# Hospital delivery robot

## Need
Hospitals rent robots by the month to carry drugs and specimens between pharmacy, wards and laboratory. We need a self-driving, wheeled cabinet with a locked door. Beds and trolleys knock it, vans move it between sites, and untrained staff load it.

## Cargo
- 50 kg in at least 130 litres
- At least four 400 × 300 mm trays, 150 mm high
- Up to 5 kg of loose things on top, kept from sliding off
- Locked even without power; opened by card, or by key if power fails
- Locked door holds against a 300 N pull

## Getting about
- At most 620 mm wide, 900 mm long, 1300 mm high and 110 kg empty
- Turns round within 1.2 m
- 1 m/s; 1:12 ramps; 13 mm thresholds bevelled 1:2
- Staff can push it away when it is dead

## Power
- 8 hours standing ready; it may top up between errands
- From a fifth to full within 4 hours
- Uses the firm's existing docks: two sprung contacts on the centreline, 108 mm (minus) and 156 mm (plus) above the floor, pushing 10 N together; 29.2 V, 10 A

## Safety and surroundings
- Safe among patients: ISO 3691-4
- Emergency stop to ISO 13850, within reach from all round, and able to take a 200 N slap
- Indoors, IP20; wiped daily with disinfectant
- 100 ml spilled in the cargo space must not reach electrical parts

## Upkeep
- One technician with hand tools changes battery, fuses, a drive wheel or a broken cover on site

## Making it
- 300 a year
- We build mobile equipment in small series, with our own machining, sheet metal, welding, plastics and assembly. Suppliers cover castings, forgings, mouldings, extrusions, springs, coatings, circuit boards and standard components.

**Design reasoning**

## What 145 kg on a ward floor asks for

I budget 90 kg empty and 50 kg of cargo, and size the drive for 145 kg. Rolling at 2 % takes 28 N. A 1:12 ramp adds 118 N, so 146 N in all. The cargo splits into 200 N on the floor and 150 N on each of two shelves. The other cases are the 300 N pull on the door and the 200 N slap on a stop button.

## Layout, weighed at the brief's limits

| Question | Chosen | Alternative | Why it loses |
|---|---|---|---|
| Drive wheels | Midway, castors at four corners | At the rear, castors in front | At 900 × 620 mm, an axle 150 mm from the rear sweeps 2√(750² + 310²) = 1.62 m; midway sweeps 1.09 m |
| Motors | In the hubs | Geared motors inboard | Even at 620 mm overall, 452 mm between tyres less a 170 mm battery leaves 141 mm a side; such a motor is about 200 mm long |
| Suspension | Vertical slide | 150 mm trailing arm | 156 N of drive, 85 mm below the pivot, shifts 88 N on or off the tyre, depending on direction |
| Battery access | Through the cargo floor | Rear drawer | It needs a gap of over 170 mm in the well's 376 mm rear wall, which carries the castors |
| Lock | Sprung latch, lifted by a solenoid | Holding magnet | It lets go without power |
| Body | Tube frame with separate skins | Load-bearing sheet cabinet | A dent from a bed damages the structure |

## Grip at the foot of a ramp

Six wheels on a rigid base would hang the drive wheels. With castors 530 mm apart, the foot of a 1:12 ramp leaves the middle 11 mm high, so each drive wheel travels 15 mm up and down.

Four springs of 100 N and two 6.2 kg drive modules press the tyres down with 520 N. At 0.6 friction that grips with 310 N. With the wheels 11 mm down it is still 265 N, against the ramp's 146 N.

Each hub motor is rated at 10.8 N m. On an 85 mm radius the pair gives 254 N, and twice that briefly. At 135 rpm the robot does 1.2 m/s. The spring brakes, 9 N m each, hold 212 N. They stop the laden robot in about 0.43 m on the level and, from the 1 m/s that it keeps to there, 0.59 m down the ramp, plus reaction time.

Each aluminium carrier runs on two 12 mm posts in four ball bushes, whose centres are 60 mm apart in height. The wheel stands 60 mm outboard. With the springs fully pressed, that overhang and the drive force put about 310 N on the worst bush, rated at 410 N.

## Stopping short of people, and touching them softly

Two 270° laser scanners on opposite corners look out 183 to 202 mm above the floor, between nose and skirt. They, the bumper and three stop buttons open one safety relay. It drops the contactor, removes torque and lets the brakes close. The side buttons sit in dishes, so they stay within the skirt's width.

Only below 0.1 m/s, for docks and lifts, does the front scanning field shrink to a short one ahead of each front corner. Between them the sprung nose takes over. It trips after 1.5 mm and has 12 mm of travel. Braking takes 3 mm, which leaves 7.5 mm, or 75 ms, for the relay and brakes to react; their times have to be added up before release. Its 30 N preload is three times the dock's push, so docking does not trip it. The charging pads sit in the nose.

## A door that stays shut without power

A cone-tipped bolt on the door lifts a sprung plate, which drops behind its head. A solenoid or a key lifts the plate again. The 300 N pull, taken at the door's edge, puts about 315 N on the bolt. The load is off centre and gives some 80 MPa in the 6 mm neck.

## Structure and skins

The chassis is a 3 mm steel tray with the battery in its well. A pair of laden castors carries 450 N and, with its trail, bends the tray with 65 N m. The sheet alone would see 115 MPa before any shock, so ribs and side sills are welded on.

The cabinet frame is 25 × 25 × 2 mm aluminium tube, about 5 kg of it. Steel would weigh 15 kg. A 253 N push at the top tips the laden robot sideways (1422 N × 205 / 1150); pushed lengthways, it slips on its brakes at about the same force. Four uprights share that at about 34 MPa.

The battery lies under the cargo floor. Bare screw holes in the hatch would let a spill through to it, and so would an open edge at the door. The hatch's screws therefore have sealing washers, like the top tray's, and the liner's floor ends in a 9 mm turned-up lip, welded at its corners. On a 1:12 ramp, door downhill, the lip dams 108 mm of floor. That pool is 486 mm² in section and 413 mm wide; the hatch takes 196 mm² of it over 374 mm, which leaves room for 127 ml.

| Pieces | Material | Process at 300 a year | What it asks of the shape |
|---|---|---|---|
| Shells, nose, top tray | ABS V0, 3 mm | Vacuum forming | Draft, rounded edges, bonded bosses |
| Power hood | ABS V0 | Injection moulding | One draw direction |
| Chassis tray, ribs, sills | Steel S235, 3 mm | Laser, bending, welding, powder coat | Straight bends |
| Decks, trays, lugs, door plate | Aluminium 5052 | Laser, some bends | Press-in nuts |
| Frame | Aluminium 6063 tube | Sawing, drilling, welding | Bevelled rail ends; sleeves where screws cross |
| Liner, hatch, shelves | Stainless 304, 1 and 1.5 mm | Laser, bending, welding | Wipeable faces |
| Carriers, guide and latch blocks | Aluminium 6061 | Milling | Few holdings |
| Door bolt; charging pads | Phosphor bronze; brass | Turning; milling | Round steps; a post on the back |
| Corner guards | Acetal | Milling | Threads from below |

Bought units include motors, castors, bushes, scanners, cameras, safety relay, computer, hinges and battery. The dock's 29.2 V suits eight iron phosphate cells: 25.6 V, 30 Ah.

## Cables, assembly and service

Leads pass the battery tied to fingers on the ribs. Three trunks rise through grommets behind the front shell. The motor leads hang in slack loops, because the carriers move.

Assembly runs upwards: chassis, castors, drive modules, nose and electronics trays; then the deck with its frame, the liner, latch and top deck; then base covers, battery, hatch, shells, door and top tray.

For service, the shelves lift out and eight screws free the hatch. Under it are the battery and, through windows in the power hood, the branch fuses. With the robot jacked up, a motor drops out once its lead is unplugged under the hatch and its four clamp screws are undone. Four screws from the cargo space and two under the top tray hold each side shell.

## Check against the brief

| Target | Verdict |
|---|---|
| 50 kg, 130 litres, four trays | Met: about 160 litres; two trays a shelf, at least 186 mm clear height; a shelf's sheet sees 31 MPa (150 N × 402 mm / 8 / 241 mm³) and the hatch 37 MPa, against a yield of about 205 MPa |
| 5 kg on top | To be tested: the tray is 45 mm deep and stands on four pillars, but its 3 mm floor can sag towards the cables below (point 5) |
| Size | Met, within 620 × 900 × 1300 mm: 558 × 810 × 1150 mm over buttons and pads; 611 mm wide with the castors swung outward |
| 110 kg empty | To be tested: 90 kg estimated, plus ballast |
| Turn within 1.2 m | Met: under 1 m |
| 1 m/s, 1:12 ramp | Met on a dry floor: 1.2 m/s, and 1 m/s on ramps; 254 N rated and 265 N of grip, against 146 N |
| 13 mm threshold | To be tested: before ballast, the front castors need about 255 N, with 280 N of grip |
| 8 hours ready | Met: 80 W uses 640 of 768 Wh |
| Recharge in 4 hours | Met: 24 Ah at 7 A net takes 3.4 hours |
| Existing dock | Met: pads at 108 and 156 mm |
| Locked without power; card and key | Met: a spring holds the latch; the card's solenoid pulls 25 N where about 15 N lifts the plate, and the key lifts it by hand |
| 300 N on the door | To be tested, after point 5 below |
| Push when dead | Met for about an hour, while the brakes' own battery is charged: a key frees them, and 0.8 Ah feeds their 0.75 A |
| ISO 3691-4, ISO 13850, 200 N slap | To be tested, after points 1 and 2 below; reach is met, as from the front the side buttons lie 460 mm behind the nose's face |
| Knocks, vans | Not shown: shock on chassis, frame and latch has to be worked out, then tested (point 6) |
| IP20, disinfectant, 100 ml spill | IP20 to be tested; spill not met before point 3 below: the liner holds 127 ml on a ramp, against 100 ml, but drips from a shelf can miss it there; disinfectant not met before point 4 below |
| Repair on site | Met, but slow for the base covers |
| 300 a year | Processes chosen for it; not costed |

Weak spots I accept, except where something must change:
- Driving laden takes about 135 W, so a full charge lasts under six hours and a busy shift needs the dock.
- A 157 N push at the top (883 N × 205 / 1150) can tip the empty robot, and about 128 N (883 N × 167 / 1150) with the castors swung inward. The castors' plates lie lengthways, which puts them as far out as the sills allow; with the plates across they would stand 10 mm further in, and 120 N would do it (883 N × 157 / 1150). How much ballast the well needs besides has to be worked out, with stronger wheel springs to match, as it makes thresholds and wet ramps harder: 20 kg raises the threshold's demand to 307 N ((1619 − 520) N / 4 + 32 N), above the 280 N of grip.
- On a wet floor at half the friction, grip barely exceeds the ramp's demand (156 N against 146 N), and with 20 kg of ballast it falls short (166 N) until the wheel springs are stronger. Stopping down the ramp from 1.2 m/s would then take 1.6 m (104 J / (156 + 28 − 118) N), or 2.2 m with 20 kg of ballast, all that 110 kg allows, on the present springs (119 J / (156 + 32 − 134) N), plus reaction time. A scanning field that long would take the floor at the ramp's foot for an obstacle (192 mm × 12 = 2.3 m), so the computer keeps the robot to 1 m/s on the ramps that its map marks, for 1.5 m with that ballast (83 J / 54 N). The fields have to suit. Above 1 m/s they must reach 2.2 m plus reaction time everywhere, because the computer can fail and its map can miss a ramp.
- The nose covers 380 mm of the width, and there is no rear bumper. So below 0.1 m/s a short scanning field stays on ahead of both front corners; whether docks and lifts leave room for it has to be tried.
- One latch holds the door at mid height. A corner that is pulled can bow out, which point 5 has to settle.
- On a 1:12 ramp, door downhill, drips from the lower shelf's edge drift 15 mm towards the door (184 mm / 12), and the liner's lip stands only 5 mm beyond that edge. They can run down the door and get behind the lip. From the upper shelf they drift further. So the shelves must end further in, or get a rim at the door.
- Alcohol can craze the acrylic windows, light bar and amber lens. They must be made of a clear plastic that passes a wipe test with the wards' disinfectants; the ABS covers have to pass it too.
- The base covers take the most knocks, yet the shells above must come off first.

The model that follows has neither the ballast, with its stronger wheel springs, nor the changed shelves, nor the new plastic yet. All six points hold up its release:
1. Settle ballast and wheel springs, and try the tipping push and the threshold.
2. Set the scanning fields, and try them at a dock, in a lift and on a wet ramp. Add up the reaction times behind the bumper; if they exceed 75 ms, lower the speed or lengthen its travel.
3. Change the shelves, then spill 100 ml on the hatch, on each shelf and at the door, on the level and on a ramp.
4. Choose the plastic for windows and lights, and wipe-test it and the ABS.
5. Work out how far the door's corners bow under 300 N and the top tray's floor sags under 5 kg. Stiffen the door if a hand gets in, and the floor if it reaches the cables.
6. Work out the shock from knocks and van rides on chassis, frame and latch, strengthen what falls short, then test it.

design.py (build123d, millimetres) builds the pieces and their assembly, and ends with product, the parts list, where each made piece names the folder of its shop programs. Its other words: bodies: what moves as one, the first standing still; joins: how the copies of a body hold; joints: a tree, each at 0 in the pose drawn; stops: copies that meet at the end of a range; followers: pushed along until they touch; rolls: how it runs on the floor; springs: their two ends; cables: drawn only; order: each copy with the way it comes from, and how far; show: about six seconds of the product at work; along: threaded on before the wire is fixed; pushed: stays until it is moved on; carries: the load of its use; yearly: how many are made in a year; spec: the ratings, loads, sizes and flows of such a product; drives: what moves each axis; tools: tool points with their payload. Part 1 of 4:

FILE: design.py
"""Hospital delivery robot: a locked cabinet on a base with two hub motors and four castors. The front faces -y."""

import math
from functools import cache

from build123d import *


UP = (Align.CENTER, Align.CENTER, Align.MIN)
DOWN = (Align.CENTER, Align.CENTER, Align.MAX)
CUT, COMMON = Mode.SUBTRACT, Mode.INTERSECT
RIGHT, LEFT, BACK, AHEAD, ABOVE, BELOW = (1, 0, 0), (-1, 0, 0), (0, 1, 0), (0, -1, 0), (0, 0, 1), (0, 0, -1)
SIDES = (1, -1)
FAR = 2000
ALL = (-FAR, FAR)
PITCH = {3: 0.5, 4: 0.7, 5: 0.8, 6: 1, 8: 1.25}
CLEAR = {3: 3.4, 4: 4.5, 5: 5.5, 6: 6.6, 8: 9}
CLINCH_HOLE = {3: 4.2, 4: 5.4, 6: 8.7}  # self-clinching nuts
STANDOFF_HOLE = {3: 4.2, 4: 7.1}  # self-clinching standoffs
SUNK_D = {3: 6.9, 4: 9.2}  # countersinks, ISO 10642
RIVET_D, RIVET_HOLE = 4, 4.1
PANEL_HOLE = 22.3  # IEC 60947-5-1 hole for 22 mm operators
LEAD_IN = 0.5
EDGE_BREAK = 0.4  # on cut edges that a hand meets
BOND, LUG_BOND = 0.15, 0.3  # glue lines on the free side of a formed cover

# Cabinet and skirt
HEIGHT = 1150
LENGTH = 780
WALL, SEAM = 3, 1  # formed ABS covers
DRAFT = 1.2  # of the skirt and of the front covers' cheeks
SKIRT_Z, CREASE_Z, FLARE_Z = 203, 298, 372
CREASE_X, WAIST, CROWN = 277, 268, 260  # half widths at the crease, above the flare and on top
SKIRT_EDGE, CORNER, FLARE_BLEND = 5, 28, 120
FRONT, SHOULDER = -368, 150
REAR, REAR_TOP = 360, 32
FRONT_SEAM, REAR_SEAM, TOP_SEAM = -222, REAR - REAR_TOP, 232  # where the shells meet
SIDE_MID = (FRONT_SEAM + REAR_SEAM) / 2
TRAY_X, TRAY_Y, TRAY_R, TRAY_DRAFT, TRAY_EDGE = 226, (-202, 320), 30, 6, 5
TRAY_DEEP = 45
TRAY_SEAL, TRAY_GAP, TRAY_WASHER = (4, 10), 3, (9, 4.3, 1.5)  # closed-cell foam round the tray's rim, squeezed by a quarter, and sealing washers on its screws and the hatch's
TRAY_RIM_X, TRAY_RIM_Y = TOP_SEAM - SEAM / 2, (FRONT_SEAM + TRAY_GAP, REAR_SEAM + SEAM / 2 - TRAY_GAP)
FIELD_X, FIELD_L, FIELD_Z, FIELD_R, FIELD_SLOPE = 256.5, 480, (415, 925), 45, 30  # stiffening field in the sides
SIDE_STOP, SIDE_STOP_DISH, SIDE_STOP_SLOPE = (239, SIDE_MID, 1045), (60, 25), 45  # a stop button stands in a dish in each side, within the skirt's width

# Front
RECESS_X, RECESS_Z, RECESS_R, RECESS_SLOPE, BLEND = 207, 350, 45, 52, 8
RECESS_DEEP, RECESS_FADE = 22, 7  # depth on the front and on top
FLOOR = FRONT + RECESS_DEEP
PANEL_X, PANEL_Z, PANEL_CORNER_Z, PANEL_R, PANEL_EDGE, PANEL_DRAFT = 201, 504, 580, 20, 6, 3
LENS_Z, LENS_D = 1013, 22
BAR_Z, BAR_L, BAR_W = 866, 154, 14
BAR_LIP, WINDOW_PLAY = 4, 0.3
POCKET_Z, POCKET_MOUTH, POCKET_FLOOR, POCKET_R, POCKET_DEEP, POCKET_BLEND = 263, (188, 50), (110, 28), (20, 10), 18, 4
EYE_X, EYE, EYE_R = 24, (40, 16), 5  # the depth camera's two windows
PANEL_BOSSES = [(s * 120, z) for s in SIDES for z in (620, 940)]
BOSS_D, BOSS_FLANGE, BOSS_H, BOSS_DRAFT, INSERT_D, INSERT_L = 12, 28, RECESS_DEEP - WALL, 1, 5, 8
CAMERA_HOLE, LIGHT_CABLE_HOLE = 25, 14

# Nose
NOSE_X, NOSE_Z, NOSE_R, NOSE_EDGE = (-204, 176), (72, 177), 11, 6
NOSE_Y, NOSE_DEEP, NOSE_DRAFT = -406, 55, 3  # its face stands 14 ahead of the skirt's lip
BUMP = 12
ARCH_X, ARCH_Z, ARCH_R = 90, 150, 68
SONAR_X, SONAR_Z, SONAR_D = (111, 136), 163.5, 13
PAD, PAD_Z, PAD_SCREWS = (32, 14), (156, 108), 19
PAD_T, PAD_PROUD, PAD_EDGE, PAD_POST, PAD_TAP = 14, 1, 0.8, (9, 8), 11  # the post takes the lead's terminal, metal on metal
TERMINAL, TERMINAL_BARREL = (8, 4.3, 0.8), (5.6, 14, 8.5)  # ring: outside, hole, thickness; barrel: across, length, off the ring's middle
AMBER, AMBER_DEEP, AMBER_T = (352, 318), 46, 3  # widths in front and behind
NOSE_BLOCK, NOSE_BLOCK_Z, PAD_SUNK = (150, 85, 16), 128.5, PAD_T - WALL - PAD_PROUD
SOCKET_HOLE, SOCKET_D, SOCKET_FLANGE, SOCKET_SEAT, SOCKET_L = 16, 15.9, 20, 13, 15.5  # the guide rods seat in metal
SOCKET_ROD, SOCKET_HEAD = (12.1, 4), (11, 3.5)  # seats for the rod and for its screw's head
GUIDE_X, GUIDE_Z, GUIDE_Y, GUIDE_GROOVE = 58, 125, (-326, -226), (9, 1.15)  # each rod runs in two ball bushes; groove for a DIN 6799 clip
GUIDE_BLOCK, GUIDE_LIP_D, GUIDE_SCREWS, GUIDE_TAP = (32, 32, 65), 14, 16, 11
SWITCH_Z, SWITCH_D, SWITCH_L = 102, 12, 58
GUARD_Z, GUARD_BACK = (138, 172), -314  # clear of the castor nuts
SCANNER_GUARD = dict(x=(181, 269), front=-384, radii=(40, 40), screws=(200, 236))
CORNER_GUARD = dict(x=(-256, -209), front=-364, radii=(36, 5), screws=(-238, -219))
GUARD_SCREW_Y, GUARD_TAP = -324, 10.1
SCANNER_AT, SCANNER_D, SCANNER_Z = (225, -340), 80, (178, 272)
SCANNER_WINDOW, SCANNER_PLUGS, SCANNER_PLUG_TURN = (183, 202), (25, 50), 135  # it looks out between nose and skirt; its two plugs face inward
SCANNER_HOLES = ((24, 24), (24, -24), (-24, -24))
LEVELLING, LEVELLING_RIM = ((-57, -4), (-90, 28), (33, 44)), 8  # screws round the scanner, set from below: behind the nose, through the chassis and beside the sill
LEVELLING_LOCK = ((-57, 20), 25)  # place and length of the screw that then bears on the deck, and makes the mount rigid

# Running gear
CASTOR_X, CASTOR_D, CASTOR_W, CASTOR_H = 205, 125, 37, 155
CASTOR_Y, CASTOR_TRAIL, CASTOR_PLATE, CASTOR_HOLES = 265, 38, (85, 100, 3), (60, 80)  # the plates lie lengthways, so that the castors stand close to the sills
TRACK, TYRE_D, TYRE_W, RIM_D = 440, 170, 50, 140  # 6.5 inch hub motor
AXLE_D, AXLE_FLAT, AXLE_END, AXLE_Z = 16, 6.5, 130, TYRE_D / 2
POST_X, POST_Y, POST_D, POST_TAP, TRAVEL = 160, 50, 12, 16, 15
CARRIER, CARRIER_R, CARRIER_Z, CARRIER_TAP = (50, 136, 90), 14, 79, 18
CLAMP, CLAMP_HOLES = (50, 60, 10), (26, 36)
BUSH_D, BUSH_L, BUSH_SPAN, BUSH_RING, BUSH_ROOT = 21, 30, 23, 1.3, 20  # LM12 linear ball bush and its two grooves
STOP_D, STOP_BORE = 25, 11.6  # rubber stops

# Chassis
STEEL, WELL_X, WELL_Y, WELL_Z = 3, 188, 160, 35
SHELF_X, SHELF_Y, SHELF_R, BAY_Y = 250, 336, 15, 172
MOTOR_NOTCH = (64, 68)  # the axle clamp is undone, and the motor drops out, through this
WELL_TOP, SHELF_TOP = WELL_Z + STEEL, CASTOR_H + STEEL
SILL_Y, SILL_Z, RIB_X = 310, (130, 175), 87
FINGER_Y, FINGER_W, FINGER_TOP, LANE_Y = 110, 20, 286, 180  # the harness is tied to the ribs' fingers, clear of the battery
DECK_X, DECK_Y, DECK_R, DECK_T = 266, 378, 30, 4
DECK_TOP = CREASE_Z - WALL
DECK_Z = DECK_TOP - DECK_T
DECK_WINDOW = (280, 596)  # battery, fuses and both electronics trays are reached through this
SPACER_D, SPACER_TAP = 16, 20
SPACERS = [(s * 185, k * 195) for s in SIDES for k in SIDES] + [(0, k * 310) for k in SIDES]
POSTS = [(s * POST_X, k * POST_Y) for s in SIDES for k in SIDES]
BATTERY, STRAP_W, STRAP_Y = (170, 308, 150), 60, 178
STRAP_PAD, STRAP_PAD_L, STRAP_PAD_Y = (50, 6), 40, 125  # firm EPDM foam, 120 N each when squeezed by a third
LIGHT_SHEET = 2  # trays, top deck, strap and brackets
COVER_SCREWS = [(s * 251, y) for s in SIDES for y in (-180, 50, 270)]
COVER_OPEN = (238, 359)  # the base cover's flange ends here
LUG, LUG_HOLE, LUG_X, LUG_Y = (40, 36, 36), 26, 140, -262  # width, flange and leg of the front cover's lugs
TRUNKS, TRUNK_Y, GROMMET_D, BUMPER_LEAD_Y, BUMPER_GROMMET_D = (90, -90, -55), -337, 20, -182, 12

# Electrics
RACK, RACK_Y, RACK_Z, RACK_HOLES = (280, 100), 246, 170, (268, 88)
DRIVER = dict(at=(-52, 0), size=(90, 126, 31), holes=[(x, y) for x in (-25, 25) for y in (-70, 70)], ports=7, turn=90)
CONTACTOR = dict(at=(58, 0), size=(44, 44, 45), holes=[(0, -30), (0, 30)], ports=3, turn=0)
FUSE = dict(at=(108, 0), size=(26, 56, 22), holes=[(0, -35), (0, 35)], ports=2, turn=0)
RELAY = dict(at=(24, 0), size=(45, 68, 60), holes=[(0, -41), (0, 41)], ports=10, rows=2, turn=0)
CONVERTER = dict(at=(88, 0), size=(74, 66, 32), holes=[(0, -41), (0, 41)], ports=2, turn=0)
COMPUTER = dict(at=(-70, -110), size=(170, 130, 55), holes=[(x, y) for x in (-60, 60) for y in (-72, 72)], ports=10, turn=0)
RELEASE_PACK = dict(at=(90, 316), size=(30, 110, 46), holes=[(0, -62), (0, 62)], ports=2, turn=90)  # hangs under the deck
FOOT_T, PLUG = 2, (14, 10, 8)  # mounting flanges and keyed plugs of these units
BOARD, BOARD_T, BOARD_HOLES, BOARD_LIFT = (120, 84), 1.6, (110, 74), 8
POWER_BOARD_AT, CONTROL_BOARD_AT = (-66, 0), (40, 110)
POWER_PORTS = {"battery": (22, 33), "charge": (10.5, -15), "converter": (53, 11), "relay": (53, -5), "trunk": (38, -34), "gauge": (1, -35), "driver": (-18, -35),
               "front sonars": (-54, -8), "amber": (-54, 8), "glow": (-41, 35), "rear sonars": (-26, 35), "release pack": (-11, 35)}  # keyed sockets
POWER_PLUGS = {"battery": (18, 10), "charge": (12, 7), "converter": (7, 12), "relay": (11, 14), "trunk": (18, 11), "gauge": (12, 8), "driver": (14, 8),
               "front sonars": (8, 14), "amber": (8, 12), "glow": (12, 8), "rear sonars": (14, 8), "release pack": (9, 8)}  # their windows in the hood
BUS_X, FUSE_OFFSET, FUSE_WINDOW = 32, 5, (16, 7)  # the bus bar, its mini blade fuses (ISO 8820-3) on either side, and the windows they are pulled through
BRANCH_FUSES = {name: (BUS_X + side * FUSE_OFFSET, y) for name, side, y in (("charge", -1, 21), ("converter", 1, 12), ("relay", 1, 1), ("trunk", 1, -12), ("board", -1, -22))}
HOOD_WALL, HOOD_PLAY, HOOD_ROOM, HOOD_SKIRT, HOOD_NOTCH, HOOD_BLEND, HOOD_DRAFT = 2, 1, 24, 6.5, 4, 1.1, 1  # over the power board
CONTROL_PORTS = {"trunk": (30, -34), "light": (5, -34), "computer": (-25, -34), "door": (-52, -10), "latch": (-52, 10), "speaker": (-30, 34), "reader": (-5, 34)}
LIGHT_PORT = (7, 72)
LIGHT_BOARD, LIGHT_HOLES, LIGHT_LIFT = (26, 180), 168, 5
BRACKET, BRACKET_RISE, BRACKET_HOLES, BRACKET_FOOT = (64, 30, 38), 28, 45, 19  # camera bracket: width, foot, upstand
UPPER_CAMERA_Y, DEPTH_CAMERA_Y = -310, -342  # their backs
ANTENNAS = [(s * 150, -250) for s in SIDES]
BEZEL_Z, SCREEN, SCREEN_HOLE, READER_X, SPEAKER_X, STOP_X = 1048, (178, 112), (166, 100), -135, -195, 200
FAN_X, STOP_TRAVEL = 128, 5
SERVICE_Z, ISOLATOR_X, RELEASE_X, RESET_X, REAR_SONAR_X = 250, -50, -110, 10, 155  # on the back of the skirt
FAN, FAN_T, FAN_HOLES, VENT_D, VENT_PITCH, GRILLE_D, GRILLE_PITCH = 60, 25, 50, 7, 11, 3, 6
GLOW, GLOW_Y, GLOW_Z = (480, 10, 3), 40, 213  # LED strips inside the skirt

# Frame and cargo space
TUBE, TUBE_WALL, FRAME_X, FRAME_Y, FRAME_TOP = 25, 2, 222, (-311.5, 344.5), 990
WELD_PREP = 1.5  # the rails' ends are bevelled, so that their seams can be dressed flush
FRAME_MID, FRAME_MID_Z = sum(FRAME_Y) / 2, (DECK_TOP + FRAME_TOP) / 2
INSIDE_X, INSIDE_Y, INSIDE_Z = FRAME_X - TUBE / 2, (FRAME_Y[0] + TUBE / 2, FRAME_Y[1] + TUBE / 2), (DECK_TOP + TUBE, FRAME_TOP - TUBE)
LINER_PLAY, LINER_HEADROOM, LINER_PACKER = 2, 4, (570, 20)  # the liner slides in with room; packers fill it at the side rails
LINER_X, LINER_H = INSIDE_X - LINER_PLAY, INSIDE_Z[1] - INSIDE_Z[0] - LINER_HEADROOM
LINER_MID_Z = INSIDE_Z[0] + LINER_H / 2
RAIL_Z = (LINER_MID_Z - 200, LINER_MID_Z + 200)
FRAME_PIN, FRAME_PIN_Y = (6, 12), (-180, 210)  # two dowels place the frame on the deck
FOOT_BOLT_Y, TOP_RIVET_Y, LINER_RIVET_Y = (-250, -110, 130, 280), (-260, 20, 300), (-250, 290)
SIDE_BOSS_Y, FRONT_BOSS_X = (SIDE_MID - 185, SIDE_MID + 185), 150
REAR_BOLT_Z, VENT_HOLE, ACCESS_D = (335, 560, 950), 18, 10
CRUSH_D, CRUSH_WALL, CRUSH_L = {4: 8, 8: 12}, 1.5, TUBE - TUBE_WALL  # sleeves on the screws that cross a tube
LINER_T, SHELF_T, LEDGE, LEDGE_L, LEDGE_Z = 1, 1.5, 22, 636, (520, 730)
LINER_LIP = 9  # turned up at the door, to just under the opening; it keeps 100 ml in, even on a ramp
SHELF, SHELF_MID, SHELF_HOOK = (402, 644, 18), 29, 6  # takes two 300 x 400 trays (ISO 3394) crosswise; its end flanges drop over the ledges' ends
HATCH, HATCH_MID, HATCH_HOLE, HATCH_LIFT, HATCH_SEAL = (374, 620), 15, (320, 576), 2, (6, 3)  # in the cargo floor; it stands on the deck, and its closed-cell foam is squeezed by a third
HATCH_HOLE_R, HATCH_CLEAR, HATCH_SCREWS = 30, 10, [(s * 171, y) for s in SIDES for y in (-255, -75, 105, 285)]
PILLARS, PILLAR_D, PILLAR_TAP = [(s * 185, y) for s in SIDES for y in (-130, 260)], 10, 12
TOP_DECK = FRAME_TOP + LIGHT_SHEET
SIDE_LUG, SIDE_LUG_HOLE, SIDE_LUG_Y = (40, 68, 36), 58, (SIDE_MID - 85, SIDE_MID + 85)  # they hold each side shell to the top deck, on both sides of its stop button
TRAY_FLOOR = HEIGHT - TRAY_DEEP

# Door and latch
OPENING_X, OPENING_Z, OPENING_R = 203, (331, 954), 10  # the trays and the shelves pass it level
DOOR_X, DOOR_Z, DOOR_R, DOOR_GAP, DOOR_T, DOOR_EDGE, DOOR_DRAFT = 243.5, (303, 984), 20, 6, 4, 8, 5
DOOR_Y, DOOR_FIELD, DOOR_OPEN = REAR + DOOR_GAP, (330, 540, 4), 110
SKIN_LIFT, SKIN_SCREWS = DOOR_T + BOSS_H, [(s * 192, z) for s in SIDES for z in (380, 907)]  # the skin is screwed on from the cargo side
DOOR_FACE, SKIN_HOLE = DOOR_Y + SKIN_LIFT + WALL, 5  # the holes let the skin move with the heat
GASKET = (6, 8)  # soft open-cell dust seal, squeezed by a quarter; it puts 16 N on the latch
HINGE_X, HINGE_Z, HINGE_L, HINGE_T, HINGE_BOLTS, HINGE_SCREW_X = 253.5, (380, 642, 904), 60, 4.5, 43, (219.5, 235.5)
PACKER = (20, HINGE_L, DECK_T)  # carries a hinge on the frame, through the rear shell
HINGE_Y = REAR - WALL + PACKER[2] + HINGE_T
BOLT_X, BOLT_Z, BOLT_HOLE, BOLT_SLOT = -220.5, 680, 20, 17  # the bolt swings 3.5 outward in its holes, and keeps 2 clear of them
DOOR_SWITCH_Z, DOOR_SWITCH_GAP, DOOR_SWITCH_HOLE = 600, 2, 18
DOOR_STOP_FLATS, DOOR_STOP_PROUD, DOOR_SWITCH_THREAD = 13, 0.5, (8, 1)  # the switch's outer nut seats on the upright and stands proud of its face: a slammed door lands on it
DOOR_STOP_L = DOOR_Y - DOOR_SWITCH_GAP + DOOR_STOP_PROUD - INSIDE_Y[1]
BOLT_HEAD, BOLT_NECK, BOLT_BODY, BOLT_SHANK, BOLT_TIP, BOLT_CONE, BOLT_TAP = 12, 6, 10, 8, 4, 12, 10
CUP_D, CUP_BORE, CUP_DEEP, CUP_FLANGE, SLEEVE_D, SLEEVE_HUB, SLEEVE_T, KICK, RESERVE = 24, 20, 14, 34, 22, 11, 3, 6, 2
LATCH_X, LATCH_Y, LATCH_W, LATCH_T, LIFT = -228.5, 313, 36, 3, 5
LATCH_HOLE, SLIDE_T = 18, 2  # the plate runs on an acetal slide
LATCH_Z, LATCH_STEP_Z, LATCH_SCREW_Z, KEEPER_Z = (634, 820), 738, (642, 728), (654, 712)
KEEPER_D, KEEPER_L, EYE_Z, EYE_D = 5, 8, 746, 4
SOLENOID, SOLENOID_Z, SOLENOID_AXIS, SOLENOID_HOLES, PLUNGER_D = (36, 31, 50), 790, 16.8, 28, 12
LOCK_Y, LOCK_Z, LOCK_D, LOCK_FLAT, LOCK_L, CAM = 272, 625, 19, 16, 20, (35, 16, 2)  # 19 mm double-D cam lock

# Coil springs: wire, outside, active coils, free length, fitted length
WHEEL_SPRING = (3, 32, 18, 177, DECK_Z - CARRIER_Z - CARRIER[2])
BUMPER_SPRING = (1.8, 30, 5, 61, GUIDE_Y[0] - GUIDE_BLOCK[1] / 2 - NOSE_Y - WALL - NOSE_BLOCK[2])  # 15 N each, three times the push of the dock's contacts
LEVELLING_SPRING = (1.4, 12, 3, 19, DECK_Z - SCANNER_Z[1] - DECK_T)
EJECTOR_SPRING = (0.9, 15, 6, 37, DOOR_GAP + CUP_DEEP - SLEEVE_T)  # 8 to 6 N, against 3.2 N of the hinges
LATCH_SPRING = (0.7, 15, 4, 22, 13)


# ---------------------------------------------------------------- drawing aids


def tan(degrees):
    return math.tan(math.radians(degrees))


def at(point, z=ABOVE, x=None):
    """A place with its z axis along z."""
    return Location(Plane(point, x_dir=x or (BACK if abs(z[0]) > 0.9 else RIGHT), z_dir=z))


def across(y):
    """The plane at y with x to the right and z up; its normal points ahead."""
    return Plane.XZ.offset(-y)


def span(x, y, z, mode=Mode.ADD):
    """A block between two limits on each axis."""
    with Locations((sum(x) / 2, sum(y) / 2, sum(z) / 2)):
        Box(*(abs(b - a) for a, b in (x, y, z)), mode=mode)


def bores(places, d, depth=FAR, point=False):
    """Holes that go depth down from each place; point adds the drill's cone."""
    with Locations(*places):
        Cylinder(d / 2, depth, align=DOWN, mode=CUT)
        if point:
            with Locations(Location((0, 0, -depth), (180, 0, 0))):
                Cone(d / 2, 0, 0.3 * d, align=UP, mode=CUT)


def drilled_depth(d, depth):
    return depth + 3 * PITCH[d]


def tapped(places, d, depth):
    """Blind threads, each with its core hole running on."""
    bores(places, d, depth)
    bores(places, round(d - PITCH[d] + 0.01, 1), drilled_depth(d, depth), point=True)


def countersinks(places, d):
    with Locations(*places):
        Cone(0, SUNK_D[d] / 2, SUNK_D[d] / 2, align=DOWN, mode=CUT)
    bores(places, CLEAR[d])


def grid(size, centre=(0, 0)):
    return [(centre[0] + s * size[0] / 2, centre[1] + k * size[1] / 2) for s in SIDES for k in SIDES]


def honeycomb(pitch):
    """Nineteen points in a hexagon."""
    return [(pitch * (i + j / 2), pitch * j * math.sqrt(3) / 2) for i in range(-2, 3) for j in range(-2, 3) if abs(i + j) <= 2]


def opposite(points):
    """The points, and the same half a turn round the robot's middle."""
    return [(s * x, s * y) for s in SIDES for x, y in points]


def corners(sketch, test):
    return [v for v in sketch.vertices() if test(v.X, v.Y)]


def rounds(points, d, mode=CUT):
    with Locations(*points):
        Circle(d / 2, mode=mode)


def turned(*profile):
    """Revolves an outline of (radius, z) points about z."""
    with BuildPart() as part:
        with BuildSketch(Plane.XZ):
            Polygon(*profile, align=None)
        revolve(axis=Axis.Z)
    return part.part


def folded(middle, t):
    """The section of a sheet that is bent square at each corner of its middle line, with an inside radius of t."""
    ways = [(Vector(b) - Vector(a)).normalized() for a, b in zip(middle, middle[1:])]
    lefts = [Vector(-w.Y, w.X) * (t / 2) for w in ways]
    shifts = [lefts[0], *(a + b for a, b in zip(lefts, lefts[1:])), lefts[-1]]
    with BuildSketch(mode=Mode.PRIVATE) as section:
        Polygon(*[Vector(p) - s for p, s in zip(middle, shifts)], *[Vector(p) + s for p, s in zip(middle, shifts)][::-1], align=None)
        for p, shift, a, b in zip(middle[1:], shifts[1:], ways, ways[1:]):
            inward = shift * a.cross(b).Z
            for corner, radius in ((Vector(p) + inward, t), (Vector(p) - inward, 2 * t)):
                fillet(section.vertices().sort_by_distance(corner)[0], radius)
    return section.sketch


def creases(part, test):
    """The edges that pass the test and at which two faces meet at an angle."""
    def sharp(edge):
        a, b = (f.normal_at(edge @ 0.5) for f in part.faces() if any(edge.is_same(e) for e in f.edges()))
        return a.get_angle(b) > 5
    return [e for e in part.edges() if test(e @ 0.5) and sharp(e)]


def dish(plane, size, radius, slope, blend, t):
    """The room of a formed hollow, t beyond its show face: a rounded floor on the plane, and walls at slope to it."""
    grow = t * tan(slope / 2)
    with BuildPart(mode=Mode.PRIVATE) as room:
        with BuildSketch(plane.offset(-t)):
            RectangleRounded(size[0] + 2 * grow, size[1] + 2 * grow, radius + grow)
        extrude(amount=60, taper=slope - 90)
        fillet(room.faces().sort_by(Axis(plane.origin, plane.z_dir))[0].edges(), blend + t)
    return room.part


# ---------------------------------------------------------------- covers: t is the depth under the show face


def half_width(z):
    return WAIST + (CROWN - WAIST) * (z - FLARE_Z) / (HEIGHT - FLARE_Z)


@cache
def hull(t, front):
    """The plain cabinet ahead of the front seam, where its cheeks lean in and its top rolls over, or behind it. It runs on under the crease, as the forming tools do."""
    low, run = CREASE_Z - 30, (FLARE_Z - CREASE_Z + 30) / (FLARE_Z - CREASE_Z)
    end = FRONT_SEAM + (20 if front else -40)
    with BuildPart() as body:
        with BuildSketch(across(FRONT_SEAM)) as section:
            Polygon((0, low), (WAIST + (CREASE_X - WAIST) * run - t, low), (WAIST - t, FLARE_Z), (half_width(HEIGHT + 10) - t, HEIGHT + 10), (0, HEIGHT + 10), align=None)
            fillet(corners(section, lambda x, z: abs(z - FLARE_Z) < 1), 2 * FLARE_BLEND + t)
        right = extrude(amount=LENGTH, dir=(tan(DRAFT) * front, 1, 0), both=True)
        span((-50, 50), (-LENGTH / 2 - 50, LENGTH / 2), (low, HEIGHT + 10))
        mirror(right, about=Plane.YZ)
        with BuildSketch(Plane.YZ) as side:
            if front:
                Polygon((FRONT - (LENGTH / 2 + FRONT) * run + t, low), (end, low), (end, HEIGHT - t), (FRONT + t, HEIGHT - t), (FRONT + t, FLARE_Z), align=None)
                fillet(corners(side, lambda y, z: z > HEIGHT - 10 and y < end - 1), SHOULDER - t)
                fillet(corners(side, lambda y, z: abs(z - FLARE_Z) < 1), FLARE_BLEND + t)
            else:
                Polygon((end, low), (REAR - t, low), (REAR - t, HEIGHT - t), (end, HEIGHT - t), align=None)
                fillet(corners(side, lambda y, z: z > HEIGHT - 10 and y > 0), REAR_TOP - t)
        extrude(amount=LENGTH, both=True, mode=COMMON)
        fillet(creases(body.part, lambda p: p.Z > low + 1 and abs(p.Y - end) > 1), CORNER - t)
    return body.part


def shoulder_axis():
    return Axis((0, FLOOR + SHOULDER, HEIGHT - RECESS_FADE - SHOULDER), LEFT)


@cache
def recess(t):
    """The room of the front recess, which rolls over the shoulder and grows shallow there."""
    middle = Plane((0, FLOOR, HEIGHT), RIGHT, AHEAD)
    with BuildPart() as room:
        add(dish(middle, (2 * RECESS_X, 2 * (HEIGHT - RECESS_Z)), RECESS_R, RECESS_SLOPE, BLEND, t))
        split(bisect_by=Plane.XY.offset(shoulder_axis().position.Z), keep=Keep.BOTTOM)
        revolve(room.faces().sort_by(Axis.Z)[-1], shoulder_axis(), 100)
    return room.part


@cache
def front_form(t):
    end = FRONT_SEAM + SEAM + WALL
    with BuildPart() as form:
        add(hull(t, True))
        span(ALL, (-FAR, end), ALL, COMMON)
        add(recess(t), mode=CUT)
        fillet(creases(form.part, lambda p: abs(p.X) < TOP_SEAM and p.Z > CREASE_Z and p.Y < end - 1), BLEND - t)
    return form.part


def front_shell_holes():
    """(x, z, diameter) for the camera, the panel's screws, and the light board's screws and lead."""
    return [(0, LENS_Z, CAMERA_HOLE), *[(x, z, CLEAR[4]) for x, z in PANEL_BOSSES], *[(0, BAR_Z + s * LIGHT_HOLES / 2, CLEAR[3]) for s in SIDES], (LIGHT_BOARD[0], BAR_Z + LIGHT_PORT[1], LIGHT_CABLE_HOLE)]


def make_front_shell():
    with BuildPart() as shell:
        add(front_form(0))
        add(front_form(WALL), mode=CUT)
        span(ALL, (-FAR, FRONT_SEAM), (CREASE_Z + SEAM, FAR), COMMON)
        for x, z, d in front_shell_holes():
            bores([at((x, FRONT, z), AHEAD)], d, 2 * RECESS_DEEP)
    return shell.part


def rolled(y, z, radius, mode=Mode.ADD):
    """All that lies behind the face y and under the top z, with the shoulder's roll between them."""
    with BuildSketch(Plane.YZ, mode=Mode.PRIVATE) as side:
        Polygon((y, RECESS_Z), (0, RECESS_Z), (0, z), (y, z), align=None)
        fillet(corners(side, lambda a, b: a < -1 and b > z - 1), radius)
    extrude(side.sketch, amount=CREASE_X, both=True, mode=mode)


def panel_outline(grow=0):
    with BuildSketch(mode=Mode.PRIVATE) as outline:
        with BuildLine():
            ThreePointArc((-PANEL_X, PANEL_CORNER_Z), (0, PANEL_Z), (PANEL_X, PANEL_CORNER_Z))
            Polyline((PANEL_X, PANEL_CORNER_Z), (PANEL_X, HEIGHT + 20), (-PANEL_X, HEIGHT + 20), (-PANEL_X, PANEL_CORNER_Z))
        make_face()
        fillet(corners(outline, lambda x, z: z < PANEL_CORNER_Z + 1), PANEL_R)
        if grow:
            offset(amount=grow, kind=Kind.INTERSECTION)
    return outline.sketch


@cache
def shield(t):
    """The raised shield of the front panel. Its rim leans in from the recess's floor."""
    lean, top = RECESS_DEEP * tan(PANEL_DRAFT), HEIGHT - SHOULDER
    with BuildPart() as form:
        with BuildSketch(across(FRONT + t)):
            add(panel_outline(-t - lean + t * tan(PANEL_DRAFT)))
        extrude(amount=RECESS_DEEP + 8, dir=BACK, taper=-PANEL_DRAFT)
        fillet(form.faces().sort_by(Axis.Y)[0].edges(), PANEL_EDGE - t)
        split(bisect_by=Plane.XY.offset(top), keep=Keep.BOTTOM)
        revolve(form.faces().sort_by(Axis.Z)[-1], Axis((0, FRONT + SHOULDER, top), LEFT), 90)
    return form.part


def make_front_panel():
    with BuildPart() as panel:
        add(shield(0))
        add(shield(WALL), mode=CUT)
        rolled(FLOOR, HEIGHT - RECESS_FADE, SHOULDER, CUT)
        span(ALL, (-FAR, FRONT_SEAM), ALL, COMMON)
        with BuildSketch(across(FRONT)):
            rounds([(0, LENS_Z)], LENS_D + WINDOW_PLAY, Mode.ADD)
            with Locations((0, BAR_Z)):
                SlotOverall(BAR_L + WINDOW_PLAY, BAR_W + WINDOW_PLAY, rotation=90)
        extrude(amount=-RECESS_DEEP, mode=CUT)
    return panel.part


def make_light_bar():
    with BuildPart() as bar:
        with BuildSketch():
            SlotOverall(BAR_L, BAR_W)
        extrude(amount=WALL)
        with BuildSketch():  # lip, bonded behind the panel
            SlotOverall(BAR_L + 2 * BAR_LIP, BAR_W + 2 * BAR_LIP)
        extrude(amount=-WALL)
    return bar.part


def make_lens_window():
    with BuildPart() as window:
        Cylinder(LENS_D / 2, WALL, align=UP)
    return window.part


def make_eye_window():
    with BuildPart() as window:
        with BuildSketch():
            RectangleRounded(*EYE, EYE_R)
        extrude(amount=WALL)
    return window.part


@cache
def side_form(t):
    field = Plane((FIELD_X, SIDE_MID, sum(FIELD_Z) / 2), BACK, RIGHT)
    with BuildPart() as form:
        add(hull(t, False))
        span((TOP_SEAM - 2 * WALL, FAR), (FRONT_SEAM - 30, FAR), ALL, COMMON)
        add(dish(field, (FIELD_L, FIELD_Z[1] - FIELD_Z[0]), FIELD_R, FIELD_SLOPE, BLEND, t), mode=CUT)
        fillet(creases(form.part, lambda p: p.X > FIELD_X and abs(p.Y - SIDE_MID) < FIELD_L / 2 + 28 and CREASE_Z < p.Z < HEIGHT - CORNER), BLEND - t)
        add(dish(Plane(SIDE_STOP, BACK, RIGHT), SIDE_STOP_DISH[:1] * 2, SIDE_STOP_DISH[1], SIDE_STOP_SLOPE, BLEND, t), mode=CUT)
        fillet(creases(form.part, lambda p: (p - Vector(SIDE_STOP)).length < 1.2 * SIDE_STOP_DISH[0]), BLEND - t)
    return form.part


def make_side_shell():
    with BuildPart() as shell:
        add(side_form(0))
        add(side_form(WALL), mode=CUT)
        span((TRAY_RIM_X + TRAY_GAP, FAR), (FRONT_SEAM + SEAM, REAR_SEAM - SEAM), (CREASE_Z + SEAM, FAR), COMMON)
        bores([at(SIDE_STOP, RIGHT)], PANEL_HOLE, WALL)
    return shell.part


def lock_hole():
    with BuildSketch(mode=Mode.PRIVATE) as hole:
        with Locations((2 * SIDE_MID - LOCK_Y, LOCK_Z)):
            Circle(LOCK_D / 2 + 0.1)
            Rectangle(LOCK_FLAT + 0.2, 2 * LOCK_D, mode=COMMON)
        fillet(hole.vertices(), 2)
    return hole.sketch


def make_lock_side_shell():
    with BuildPart() as shell:
        add(make_side_shell())
        with BuildSketch(Plane.YZ.offset(FIELD_X)):
            add(lock_hole())
        extrude(amount=-WALL, mode=CUT)
    return shell.part


def rear_shell_windows():
    with BuildSketch(mode=Mode.PRIVATE) as windows:
        with Locations((0, sum(OPENING_Z) / 2)):
            RectangleRounded(2 * OPENING_X, OPENING_Z[1] - OPENING_Z[0], OPENING_R)
        with Locations((0, BEZEL_Z)):
            RectangleRounded(*SCREEN_HOLE, 4)
        with Locations(*[(FRAME_X, z) for z in HINGE_Z]):
            RectangleRounded(PACKER[0] + 2 * SEAM, PACKER[1] + 2 * SEAM, 4)
        rounds([(READER_X, BEZEL_Z), (STOP_X, BEZEL_Z)], PANEL_HOLE, Mode.ADD)
        with Locations((-FRAME_X, BOLT_Z)):
            SlotOverall(BOLT_HOLE, BOLT_SLOT)
    return windows.sketch


def hinge_bolt_heights():
    return [z + s * HINGE_BOLTS / 2 for z in HINGE_Z for s in SIDES]


def fan_screw_points():
    return grid((FAN_HOLES, FAN_HOLES), (FAN_X, BEZEL_Z))


def rear_shell_holes():
    """(x, z, diameter) for its own bolts, the door switch, the speaker's grille and the fan."""
    return [*[(s * FRAME_X, z, CLEAR[4]) for s in SIDES for z in REAR_BOLT_Z], (-FRAME_X, DOOR_SWITCH_Z, DOOR_SWITCH_HOLE),
            *[(SPEAKER_X + x, BEZEL_Z + z, GRILLE_D) for x, z in honeycomb(GRILLE_PITCH)],
            *[(FAN_X + x, BEZEL_Z + z, VENT_D) for x, z in honeycomb(VENT_PITCH)], *[(x, z, CLEAR[4]) for x, z in fan_screw_points()]]


def make_rear_shell():
    with BuildPart() as shell:
        add(hull(0, False))
        add(hull(WALL, False), mode=CUT)
        span(ALL, (REAR_SEAM + SEAM / 2, FAR), (CREASE_Z + SEAM, FAR), COMMON)
        with BuildSketch(across(REAR)):
            add(rear_shell_windows())
            for x, z, d in rear_shell_holes():
                rounds([(x, z)], d, Mode.ADD)
        extrude(amount=WALL, mode=CUT)
    return shell.part


@cache
def tray_form(t):
    inset = TRAY_DEEP * tan(TRAY_DRAFT)
    floor = Plane.XY.shift_origin((0, sum(TRAY_Y) / 2, 0)).offset(TRAY_FLOOR)
    with BuildPart() as form:
        span((-CREASE_X, CREASE_X), (FRONT_SEAM - 40, REAR_SEAM + 40), (TRAY_FLOOR - 15, HEIGHT - t))
        add(dish(floor, (2 * (TRAY_X - inset), TRAY_Y[1] - TRAY_Y[0] - 2 * inset), TRAY_R, 90 - TRAY_DRAFT, BLEND, t), mode=CUT)
        fillet(form.faces().sort_by(Axis.Z)[-1].inner_wires()[0].edges(), TRAY_EDGE - t)
    return form.part


def make_top_tray():
    with BuildPart() as tray:
        add(tray_form(0))
        add(tray_form(WALL), mode=CUT)
        span((-TRAY_RIM_X, TRAY_RIM_X), TRAY_RIM_Y, ALL, COMMON)
        bores([(x, y, HEIGHT) for x, y in PILLARS], CLEAR[4])
    return tray.part


TRAY_SIDE_L, TRAY_END_L = TRAY_RIM_Y[1] - TRAY_RIM_Y[0], 2 * (TRAY_RIM_X + TRAY_SEAL[0])


def make_tray_side_seal():
    return foam_strip(TRAY_SEAL, TRAY_SIDE_L)


def make_tray_end_seal():
    return foam_strip(TRAY_SEAL, TRAY_END_L)


def pocket(t):
    """The room of the depth camera's pocket."""
    slopes = [math.degrees(math.atan2(POCKET_DEEP, (m - f) / 2)) for m, f in zip(POCKET_MOUTH, POCKET_FLOOR)]
    with BuildPart(mode=Mode.PRIVATE) as room:
        for share in (0, 1.4):
            with BuildSketch(across(-LENGTH / 2 + POCKET_DEEP * (1 - share) + t)):
                with Locations((0, POCKET_Z)):
                    size = [f + (m - f) * share + 2 * t * tan(s / 2) for m, f, s in zip(POCKET_MOUTH, POCKET_FLOOR, slopes)]
                    RectangleRounded(*size, POCKET_R[1] + (POCKET_R[0] - POCKET_R[1]) * share + t / 3)
        loft(ruled=True)
        fillet(room.faces().sort_by(Axis.Y)[-1].edges(), POCKET_BLEND / 2 + t)
    return room.part


@cache
def base_front_form(t):
    top, end = CREASE_Z + 110, FRONT_SEAM + 15
    inset = t + (top - CREASE_Z) * tan(DRAFT)
    with BuildPart() as form:
        with BuildSketch(Plane.XY.offset(top)) as plan:
            right = [(CREASE_X - inset + (y - FRONT_SEAM) * tan(DRAFT), y) for y in (inset - LENGTH / 2, end)]
            Polygon(*right, *[(-x, y) for x, y in right[::-1]], align=None)
            fillet(corners(plan, lambda x, y: y < FRONT), CORNER - inset)
        extrude(amount=top - SKIRT_Z + 110, dir=BELOW, taper=-DRAFT)
        add(pocket(t), mode=CUT)
        fillet(creases(form.part, lambda p: abs(p.X) < POCKET_MOUTH[0] and p.Y < FRONT and SKIRT_Z < p.Z < CREASE_Z), POCKET_BLEND + 1 - t)
    return form.part


def eye_holes():
    with BuildSketch(mode=Mode.PRIVATE) as holes:
        with Locations(*[(s * EYE_X, POCKET_Z) for s in SIDES]):
            RectangleRounded(EYE[0] + WINDOW_PLAY, EYE[1] + WINDOW_PLAY, EYE_R + WINDOW_PLAY / 2)
    return holes.sketch


def make_base_front_cover():
    with BuildPart() as cover:
        add(base_front_form(0))
        add(base_front_form(WALL), mode=CUT)
        span(ALL, (-FAR, FRONT_SEAM), (SKIRT_Z, CREASE_Z), COMMON)
        with BuildSketch(across(-LENGTH / 2)):
            add(eye_holes())
        extrude(amount=-2 * POCKET_DEEP, mode=CUT)
    return cover.part


@cache
def base_form(t):
    inset = t - t * tan(DRAFT)
    with BuildPart() as form:
        with BuildSketch(Plane.XY.offset(CREASE_Z - t)):
            with Locations((0, (LENGTH / 2 + FRONT_SEAM - 60) / 2)):
                RectangleRounded(2 * (CREASE_X - inset), LENGTH / 2 - FRONT_SEAM + 60 - 2 * inset, CORNER - inset)
        extrude(amount=CREASE_Z - SKIRT_Z + 8, dir=BELOW, taper=-DRAFT)
        fillet(form.faces().sort_by(Axis.Z)[-1].edges(), SKIRT_EDGE - t)
    return form.part


def on_skirt(x, z=SERVICE_Z):
    """A place on the back of the skirt, facing out."""
    return at((x, LENGTH / 2 + (CREASE_Z - z) * tan(DRAFT), z), (0, 1, tan(DRAFT)))


def base_cover_holes():
    """(place, diameter) for the isolator, the brake release, the reset button and the sonars."""
    return [*[(on_skirt(x), PANEL_HOLE) for x in (ISOLATOR_X, RELEASE_X, RESET_X)], *[(on_skirt(s * REAR_SONAR_X), SONAR_D) for s in SIDES]]


def base_cover_opening():
    with BuildSketch(mode=Mode.PRIVATE) as opening:
        with Locations((0, (COVER_OPEN[1] + FRONT_SEAM - 20) / 2)):
            RectangleRounded(2 * COVER_OPEN[0], COVER_OPEN[1] - FRONT_SEAM + 20, 5)
    return opening.sketch


def make_base_cover():
    with BuildPart() as cover:
        add(base_form(0))
        add(base_form(WALL), mode=CUT)
        span(ALL, (FRONT_SEAM + SEAM, FAR), (SKIRT_Z, FAR), COMMON)
        with BuildSketch(Plane.XY.offset(CREASE_Z)):
            add(base_cover_opening())
            rounds(COVER_SCREWS, CLEAR[4], Mode.ADD)
        extrude(amount=-WALL, mode=CUT)
        for place, d in base_cover_holes():
            bores([place * Pos(0, 0, 1)], d, WALL + 2)
    return cover.part


@cache
def nose_form(t):
    (left, right), (low, high) = NOSE_X, NOSE_Z
    with BuildPart() as form:
        with BuildSketch(across(NOSE_Y + t)) as face:
            Polygon((-ARCH_X, low), (ARCH_X, low), (ARCH_X, ARCH_Z), (right, ARCH_Z), (right, high), (left, high), (left, ARCH_Z), (-ARCH_X, ARCH_Z), align=None)
            fillet(corners(face, lambda x, z: abs(abs(x) - ARCH_X) < 1 and z > low + 1), ARCH_R)
            fillet(corners(face, lambda x, z: x > right - 1 or x < left + 1), NOSE_R)
            fillet(corners(face, lambda x, z: z < low + 1), NOSE_EDGE + 2)
            if t:
                offset(amount=t * tan(NOSE_DRAFT) - t)
        extrude(amount=NOSE_DEEP + 5, dir=BACK, taper=-NOSE_DRAFT)
        fillet(form.faces().sort_by(Axis.Y)[0].edges(), NOSE_EDGE - t)
    return form.part


def sonar_points():
    return [(s * x, SONAR_Z) for s in SIDES for x in SONAR_X]


def pad_holes():
    with BuildSketch(mode=Mode.PRIVATE) as holes:
        with Locations(*[(0, z) for z in PAD_Z]):
            SlotOverall(PAD[0] + WINDOW_PLAY, PAD[1] + WINDOW_PLAY)
    return holes.sketch


def make_nose():
    with BuildPart() as nose:
        add(nose_form(0))
        add(nose_form(WALL), mode=CUT)
        span(ALL, (-FAR, NOSE_Y + NOSE_DEEP), ALL, COMMON)
        with BuildSketch(across(NOSE_Y)):
            add(pad_holes())
            rounds(sonar_points(), SONAR_D, Mode.ADD)
        extrude(amount=-WALL - 1, mode=CUT)
    return nose.part


def make_amber_lens():
    with BuildPart() as lens:
        with BuildSketch() as plan:
            Polygon((-AMBER[0] / 2, 0), (AMBER[0] / 2, 0), (AMBER[1] / 2, AMBER_DEEP), (-AMBER[1] / 2, AMBER_DEEP), align=None)
            fillet(plan.vertices(), 3)
        extrude(amount=AMBER_T)
    return lens.part


def guard_outline(x, front, radii, **_):
    with BuildSketch(mode=Mode.PRIVATE) as plan:
        Polygon((x[0], front), (x[1], front), (x[1], GUARD_BACK), (x[0], GUARD_BACK), align=None)
        fillet(corners(plan, lambda a, b: b > front + 1), 3)
        for side, radius in zip(x, radii):
            fillet(plan.vertices().sort_by_distance((side, front))[0], radius)
    return plan.sketch


def guard(sizes):
    with BuildPart() as block:
        with BuildSketch(Plane.XY.offset(GUARD_Z[0])):
            add(guard_outline(**sizes))
        extrude(amount=GUARD_Z[1] - GUARD_Z[0])
        span(ALL, (-SHELF_Y - SEAM, 0), (0, SHELF_TOP), CUT)  # sits on the chassis
        tapped([at((x, GUARD_SCREW_Y, SHELF_TOP), BELOW) for x in sizes["screws"]], 4, GUARD_TAP)
    return block.part


def make_scanner_guard():
    return guard(SCANNER_GUARD)


def make_corner_guard():
    return guard(CORNER_GUARD)


@cache
def door_form(t):
    face, deep = DOOR_FACE, DOOR_FACE - DOOR_Y - DOOR_T
    inset = t + (deep - t) * tan(DOOR_DRAFT)
    with BuildPart() as form:
        with BuildSketch(across(face - t)):
            with Locations((0, sum(DOOR_Z) / 2)):
                RectangleRounded(2 * (DOOR_X - inset), DOOR_Z[1] - DOOR_Z[0] - 2 * inset, DOOR_R - inset)
        extrude(amount=deep + 5, taper=-DOOR_DRAFT)
        fillet(form.faces().sort_by(Axis.Y)[-1].edges(), DOOR_EDGE - t)
        add(dish(Plane((0, face - DOOR_FIELD[2], sum(DOOR_Z) / 2), RIGHT, BACK), DOOR_FIELD[:2], FIELD_R, 30, BLEND, t), mode=CUT)
        fillet(form.faces().sort_by(Axis.Y)[-1].inner_wires()[0].edges(), BLEND - t)
    return form.part


def make_door_skin():
    with BuildPart() as skin:
        add(door_form(0))
        add(door_form(WALL), mode=CUT)
        span(ALL, (DOOR_Y + DOOR_T + WINDOW_PLAY, FAR), ALL, COMMON)
    return skin.part


def boss_core():
    deep = BOSS_H - INSERT_L
    return turned((0, 0), (CLEAR[4] / 2 + deep * tan(BOSS_DRAFT), 0), (CLEAR[4] / 2, deep), (0, deep))


def make_boss():  # bonded inside the shells
    with BuildPart() as boss:
        Cylinder(BOSS_FLANGE / 2, WALL, align=UP)
        Cone(BOSS_D / 2, BOSS_D / 2 - BOSS_H * tan(BOSS_DRAFT), BOSS_H, align=UP)
        fillet(boss.edges().filter_by(GeomType.CIRCLE).group_by(Axis.Z)[1].sort_by(SortBy.RADIUS)[0], 1)
        bores([(0, 0, BOSS_H)], INSERT_D, INSERT_L)  # moulded over a knurled M4 insert
        add(boss_core(), mode=CUT)
    return boss.part


# ---------------------------------------------------------------- chassis and running gear


def castor_points():
    return grid((2 * CASTOR_X, 2 * CASTOR_Y))


def castor_bolt_points():
    return [p for c in castor_points() for p in grid(CASTOR_HOLES, c)]


def rack_points():
    return [p for s in SIDES for p in grid(RACK_HOLES, (0, s * RACK_Y))]


def guard_screw_points():
    return opposite([(x, GUARD_SCREW_Y) for g in (SCANNER_GUARD, CORNER_GUARD) for x in g["screws"]])


def guide_screw_points():
    return [(s * GUIDE_X + k * GUIDE_SCREWS / 2, y) for y in GUIDE_Y for s in SIDES for k in SIDES]


def round_the_scanners(points):
    return opposite([(SCANNER_AT[0] + x, SCANNER_AT[1] + y) for x, y in points])


def chassis_blank():
    """The tray as it leaves the brake."""
    high, low, wall = CASTOR_H + STEEL / 2, WELL_Z + STEEL / 2, WELL_Y - STEEL / 2
    with BuildPart() as tray:
        with BuildSketch(Plane.YZ):
            add(folded([(-SHELF_Y, high), (-wall, high), (-wall, low), (wall, low), (wall, high), (SHELF_Y, high)], STEEL))
        extrude(amount=SHELF_X, both=True)
        with BuildSketch() as plan:
            RectangleRounded(2 * SHELF_X, 2 * SHELF_Y, SHELF_R)
            with Locations(*[(s * SHELF_X, 0) for s in SIDES]):  # wheel bays
                RectangleRounded(2 * (SHELF_X - WELL_X), 2 * BAY_Y, 2 * STEEL, mode=CUT)
            with Locations(*[(s * WELL_X, 0) for s in SIDES]):
                RectangleRounded(2 * MOTOR_NOTCH[0], MOTOR_NOTCH[1], 2 * STEEL, mode=CUT)
            rounds(castor_bolt_points() + SPACERS, CLEAR[8])
            rounds(POSTS, CLEAR[6])
            rounds(guard_screw_points() + guide_screw_points(), CLEAR[4])
            rounds(rack_points(), STANDOFF_HOLE[4])
            rounds([(0, s * STRAP_Y) for s in SIDES], CLINCH_HOLE[6])
            rounds([(-GUIDE_X, BUMPER_LEAD_Y)], BUMPER_GROMMET_D)
            rounds(round_the_scanners([LEVELLING[1], LEVELLING_LOCK[0]]), ACCESS_D)
        extrude(amount=SHELF_TOP, mode=COMMON)
    return tray.part


def chassis_rim(tray):
    """The edges of the tray's outline, on both faces of the sheet."""
    through = [e for e in tray.edges().filter_by(Axis.Z) if e.length < 2 * STEEL]
    return [e for e in tray.edges() - through if not e.is_closed and (abs(e.center().X) > WELL_X - MOTOR_NOTCH[0] - 1 or abs(e.center().Y) > SHELF_Y - 1)]


def make_chassis_tray():
    with BuildPart() as tray:
        add(chassis_blank())
        chamfer(chassis_rim(tray.part), EDGE_BREAK)
    return tray.part


def sill_outline():
    with BuildSketch(mode=Mode.PRIVATE) as outline:
        RectangleRounded(2 * SILL_Y, SILL_Z[1] - SILL_Z[0], 8)
    return outline.sketch


def make_sill():
    with BuildPart() as sill:
        extrude(sill_outline(), amount=STEEL)
        chamfer([edge for face in sill.faces().filter_by(Plane.XY) for edge in face.edges()], EDGE_BREAK)
    return sill.part

def make_rib():
    length, height = 2 * (WELL_Y - STEEL), CASTOR_H - WELL_TOP
    with BuildPart() as rib:
        with BuildSketch() as side:
            Rectangle(length, height, align=(Align.CENTER, Align.MIN))
            chamfer(side.vertices(), 2 * STEEL)
            with Locations(*[(s * FINGER_Y, FINGER_W) for s in SIDES]):
                RectangleRounded(FINGER_W, FINGER_TOP - WELL_TOP - FINGER_W, 2 * STEEL, align=(Align.CENTER, Align.MIN))
            with Locations(*[(s * length / 4, height / 2) for s in SIDES]):  # air for the battery
                SlotOverall(90, 45, mode=CUT)
        extrude(amount=STEEL)
    return rib.part


def scanner_plate_outline():
    with BuildSketch(mode=Mode.PRIVATE) as plan:
        Polygon(*LEVELLING[::-1], *SCANNER_HOLES[:0:-1], align=None)
        offset(amount=LEVELLING_RIM)
        rounds(LEVELLING + SCANNER_HOLES, CLEAR[4])
    return plan.sketch


def make_scanner_plate():
    """Carries a scanner, whose axis is its origin."""
    with BuildPart() as plate:
        extrude(scanner_plate_outline(), amount=DECK_T)
        bores([(*LEVELLING_LOCK[0], DECK_T)], 4)  # M4
    return plate.part


def lug_places():
    """Each lug stands against the inside of the base's front cover, with its y axis pointing in."""
    lean = (CREASE_Z - DECK_TOP + LIGHT_SHEET) * tan(DRAFT) - LUG_BOND
    side = CREASE_X - WALL + lean + (LUG_Y - FRONT_SEAM) * tan(DRAFT)
    return [*[Pos(s * LUG_X, WALL - LENGTH / 2 - lean, DECK_TOP) for s in SIDES], *[Location((s * side, LUG_Y, DECK_TOP), (0, 0, s * (90 - DRAFT))) for s in SIDES]]


def lug_screw_points():
    return [tuple((p * Pos(0, LUG_HOLE)).position)[:2] for p in lug_places()]


def depth_bracket_points():
    return [(s * BRACKET_HOLES / 2, DEPTH_CAMERA_Y + LIGHT_SHEET - BRACKET_FOOT) for s in SIDES]


def upper_bracket_points():
    return [(s * BRACKET_HOLES / 2, UPPER_CAMERA_Y + BRACKET_FOOT) for s in SIDES]


def foot_bolt_points():
    return [(s * FRAME_X, y) for s in SIDES for y in FOOT_BOLT_Y]


def frame_pin_points():
    return [(FRAME_X, y) for y in FRAME_PIN_Y]


def deck_outline():
    with BuildSketch(mode=Mode.PRIVATE) as plan:
        RectangleRounded(2 * DECK_X, 2 * DECK_Y, DECK_R)
        RectangleRounded(*DECK_WINDOW, 10, mode=CUT)
        rounds(SPACERS + foot_bolt_points(), CLEAR[8])
        rounds(POSTS, CLEAR[6])
        rounds(COVER_SCREWS + lug_screw_points() + depth_bracket_points() + unit_points(RELEASE_PACK), CLINCH_HOLE[4])
        rounds(HATCH_SCREWS + round_the_scanners(LEVELLING), STANDOFF_HOLE[4])
        rounds([(x, TRUNK_Y) for x in TRUNKS], GROMMET_D)
    return plan.sketch


def make_deck():
    with BuildPart() as deck:
        extrude(deck_outline(), amount=DECK_T)
        bores([(x, y, DECK_T) for x, y in frame_pin_points()], FRAME_PIN[0])  # H7
    return deck.part


def pillar(d, length, thread, depth):
    """A rod with a thread in each end."""
    with BuildPart() as rod:
        Cylinder(d / 2, length, align=UP)
        chamfer(rod.edges().filter_by(GeomType.CIRCLE), LEAD_IN)
        tapped([at((0, 0, length)), at((0, 0, 0), BELOW)], thread, depth)
    return rod.part


def make_spacer():
    return pillar(SPACER_D, DECK_Z - SHELF_TOP, 8, SPACER_TAP)


def make_post():
    return pillar(POST_D, DECK_Z - WELL_TOP, 6, POST_TAP)


def make_tray_pillar():
    return pillar(PILLAR_D, TRAY_FLOOR - WALL - TOP_DECK, 4, PILLAR_TAP)


def make_carrier():
    with BuildPart() as carrier:
        with BuildSketch():
            RectangleRounded(*CARRIER[:2], CARRIER_R)
            rounds([(0, s * POST_Y) for s in SIDES], BUSH_D)  # H7 for the bushes
        extrude(amount=CARRIER[2])
        chamfer([e for e in carrier.edges().filter_by(GeomType.CIRCLE) if abs(e.radius - BUSH_D / 2) < 0.01], LEAD_IN)
        with BuildSketch(Plane.YZ):  # bed for the hub motor's 16 axle
            SlotOverall(AXLE_D + 2 * (AXLE_Z - CARRIER_Z), AXLE_D, rotation=90)
        extrude(amount=CARRIER[0], both=True, mode=CUT)
        tapped([at((x, y, 0), BELOW) for x, y in grid(CLAMP_HOLES)], 8, CARRIER_TAP)
    return carrier.part


def make_axle_clamp():
    with BuildPart() as clamp:
        with BuildSketch():
            RectangleRounded(*CLAMP[:2], 6)
            rounds(grid(CLAMP_HOLES), CLEAR[8])
        extrude(amount=CLAMP[2])
    return clamp.part


def sleeve(outside, inside, length):
    with BuildPart() as tube:
        Cylinder(outside / 2, length, align=UP)
        Hole(inside / 2)
    return tube.part


LOWER_STOP_L = CARRIER_Z - TRAVEL - WELL_TOP
UPPER_STOP_L = DECK_Z - CARRIER_Z - CARRIER[2] - TRAVEL


def make_lower_stop():
    return sleeve(STOP_D, STOP_BORE, LOWER_STOP_L)


def make_upper_stop():
    return sleeve(STOP_D, STOP_BORE, UPPER_STOP_L)


BUMPER_STOP_L = BUMPER_SPRING[4] - BUMP


def make_bumper_stop():
    return sleeve(STOP_D, STOP_BORE, BUMPER_STOP_L)


def coil(wire, outside, _coils, _free, fitted):
    return sleeve(outside, outside - 2 * wire, fitted)


def make_wheel_spring():
    return coil(*WHEEL_SPRING)


def make_bumper_spring():
    return coil(*BUMPER_SPRING)


def make_levelling_spring():
    return coil(*LEVELLING_SPRING)


def make_ejector_spring():
    return coil(*EJECTOR_SPRING)


def make_latch_spring():
    return coil(*LATCH_SPRING)


BATTERY_TOP = WELL_TOP + BATTERY[2]
STRAP_Z = BATTERY_TOP + STRAP_PAD[1] * 2 / 3


def make_battery_strap():
    low, high, leg = SHELF_TOP + LIGHT_SHEET / 2, STRAP_Z + LIGHT_SHEET / 2, BATTERY[1] / 2 + LIGHT_SHEET
    with BuildPart() as strap:
        with BuildSketch(Plane.YZ):
            add(folded([(-STRAP_Y - 14, low), (-leg, low), (-leg, high), (leg, high), (leg, low), (STRAP_Y + 14, low)], LIGHT_SHEET))
        extrude(amount=STRAP_W / 2, both=True)
        bores([(0, s * STRAP_Y, high) for s in SIDES], CLEAR[6])
    return strap.part


def foam_strip(section, length):
    with BuildPart() as strip:
        Box(*section, length)
    return strip.part


def make_strap_pad():
    return foam_strip(STRAP_PAD, STRAP_PAD_L)


def unit_place(unit):
    return Location(unit["at"], unit["turn"])


def unit_points(*units):
    return [tuple((unit_place(u) * Pos(p)).position)[:2] for u in units for p in u["holes"]]


def rack(units, board=None):
    with BuildPart() as plate:
        with BuildSketch():
            RectangleRounded(RACK[0] + 4, RACK[1] + 4, 5)
            rounds(grid(RACK_HOLES), CLEAR[4])
            rounds(unit_points(*units), CLINCH_HOLE[4])
            if board:
                rounds(grid(BOARD_HOLES, board), STANDOFF_HOLE[3])
        extrude(amount=LIGHT_SHEET)
    return plate.part


def make_drive_tray():
    return rack((DRIVER, CONTACTOR, FUSE))


def make_power_tray():
    return rack((RELAY, CONVERTER), POWER_BOARD_AT)
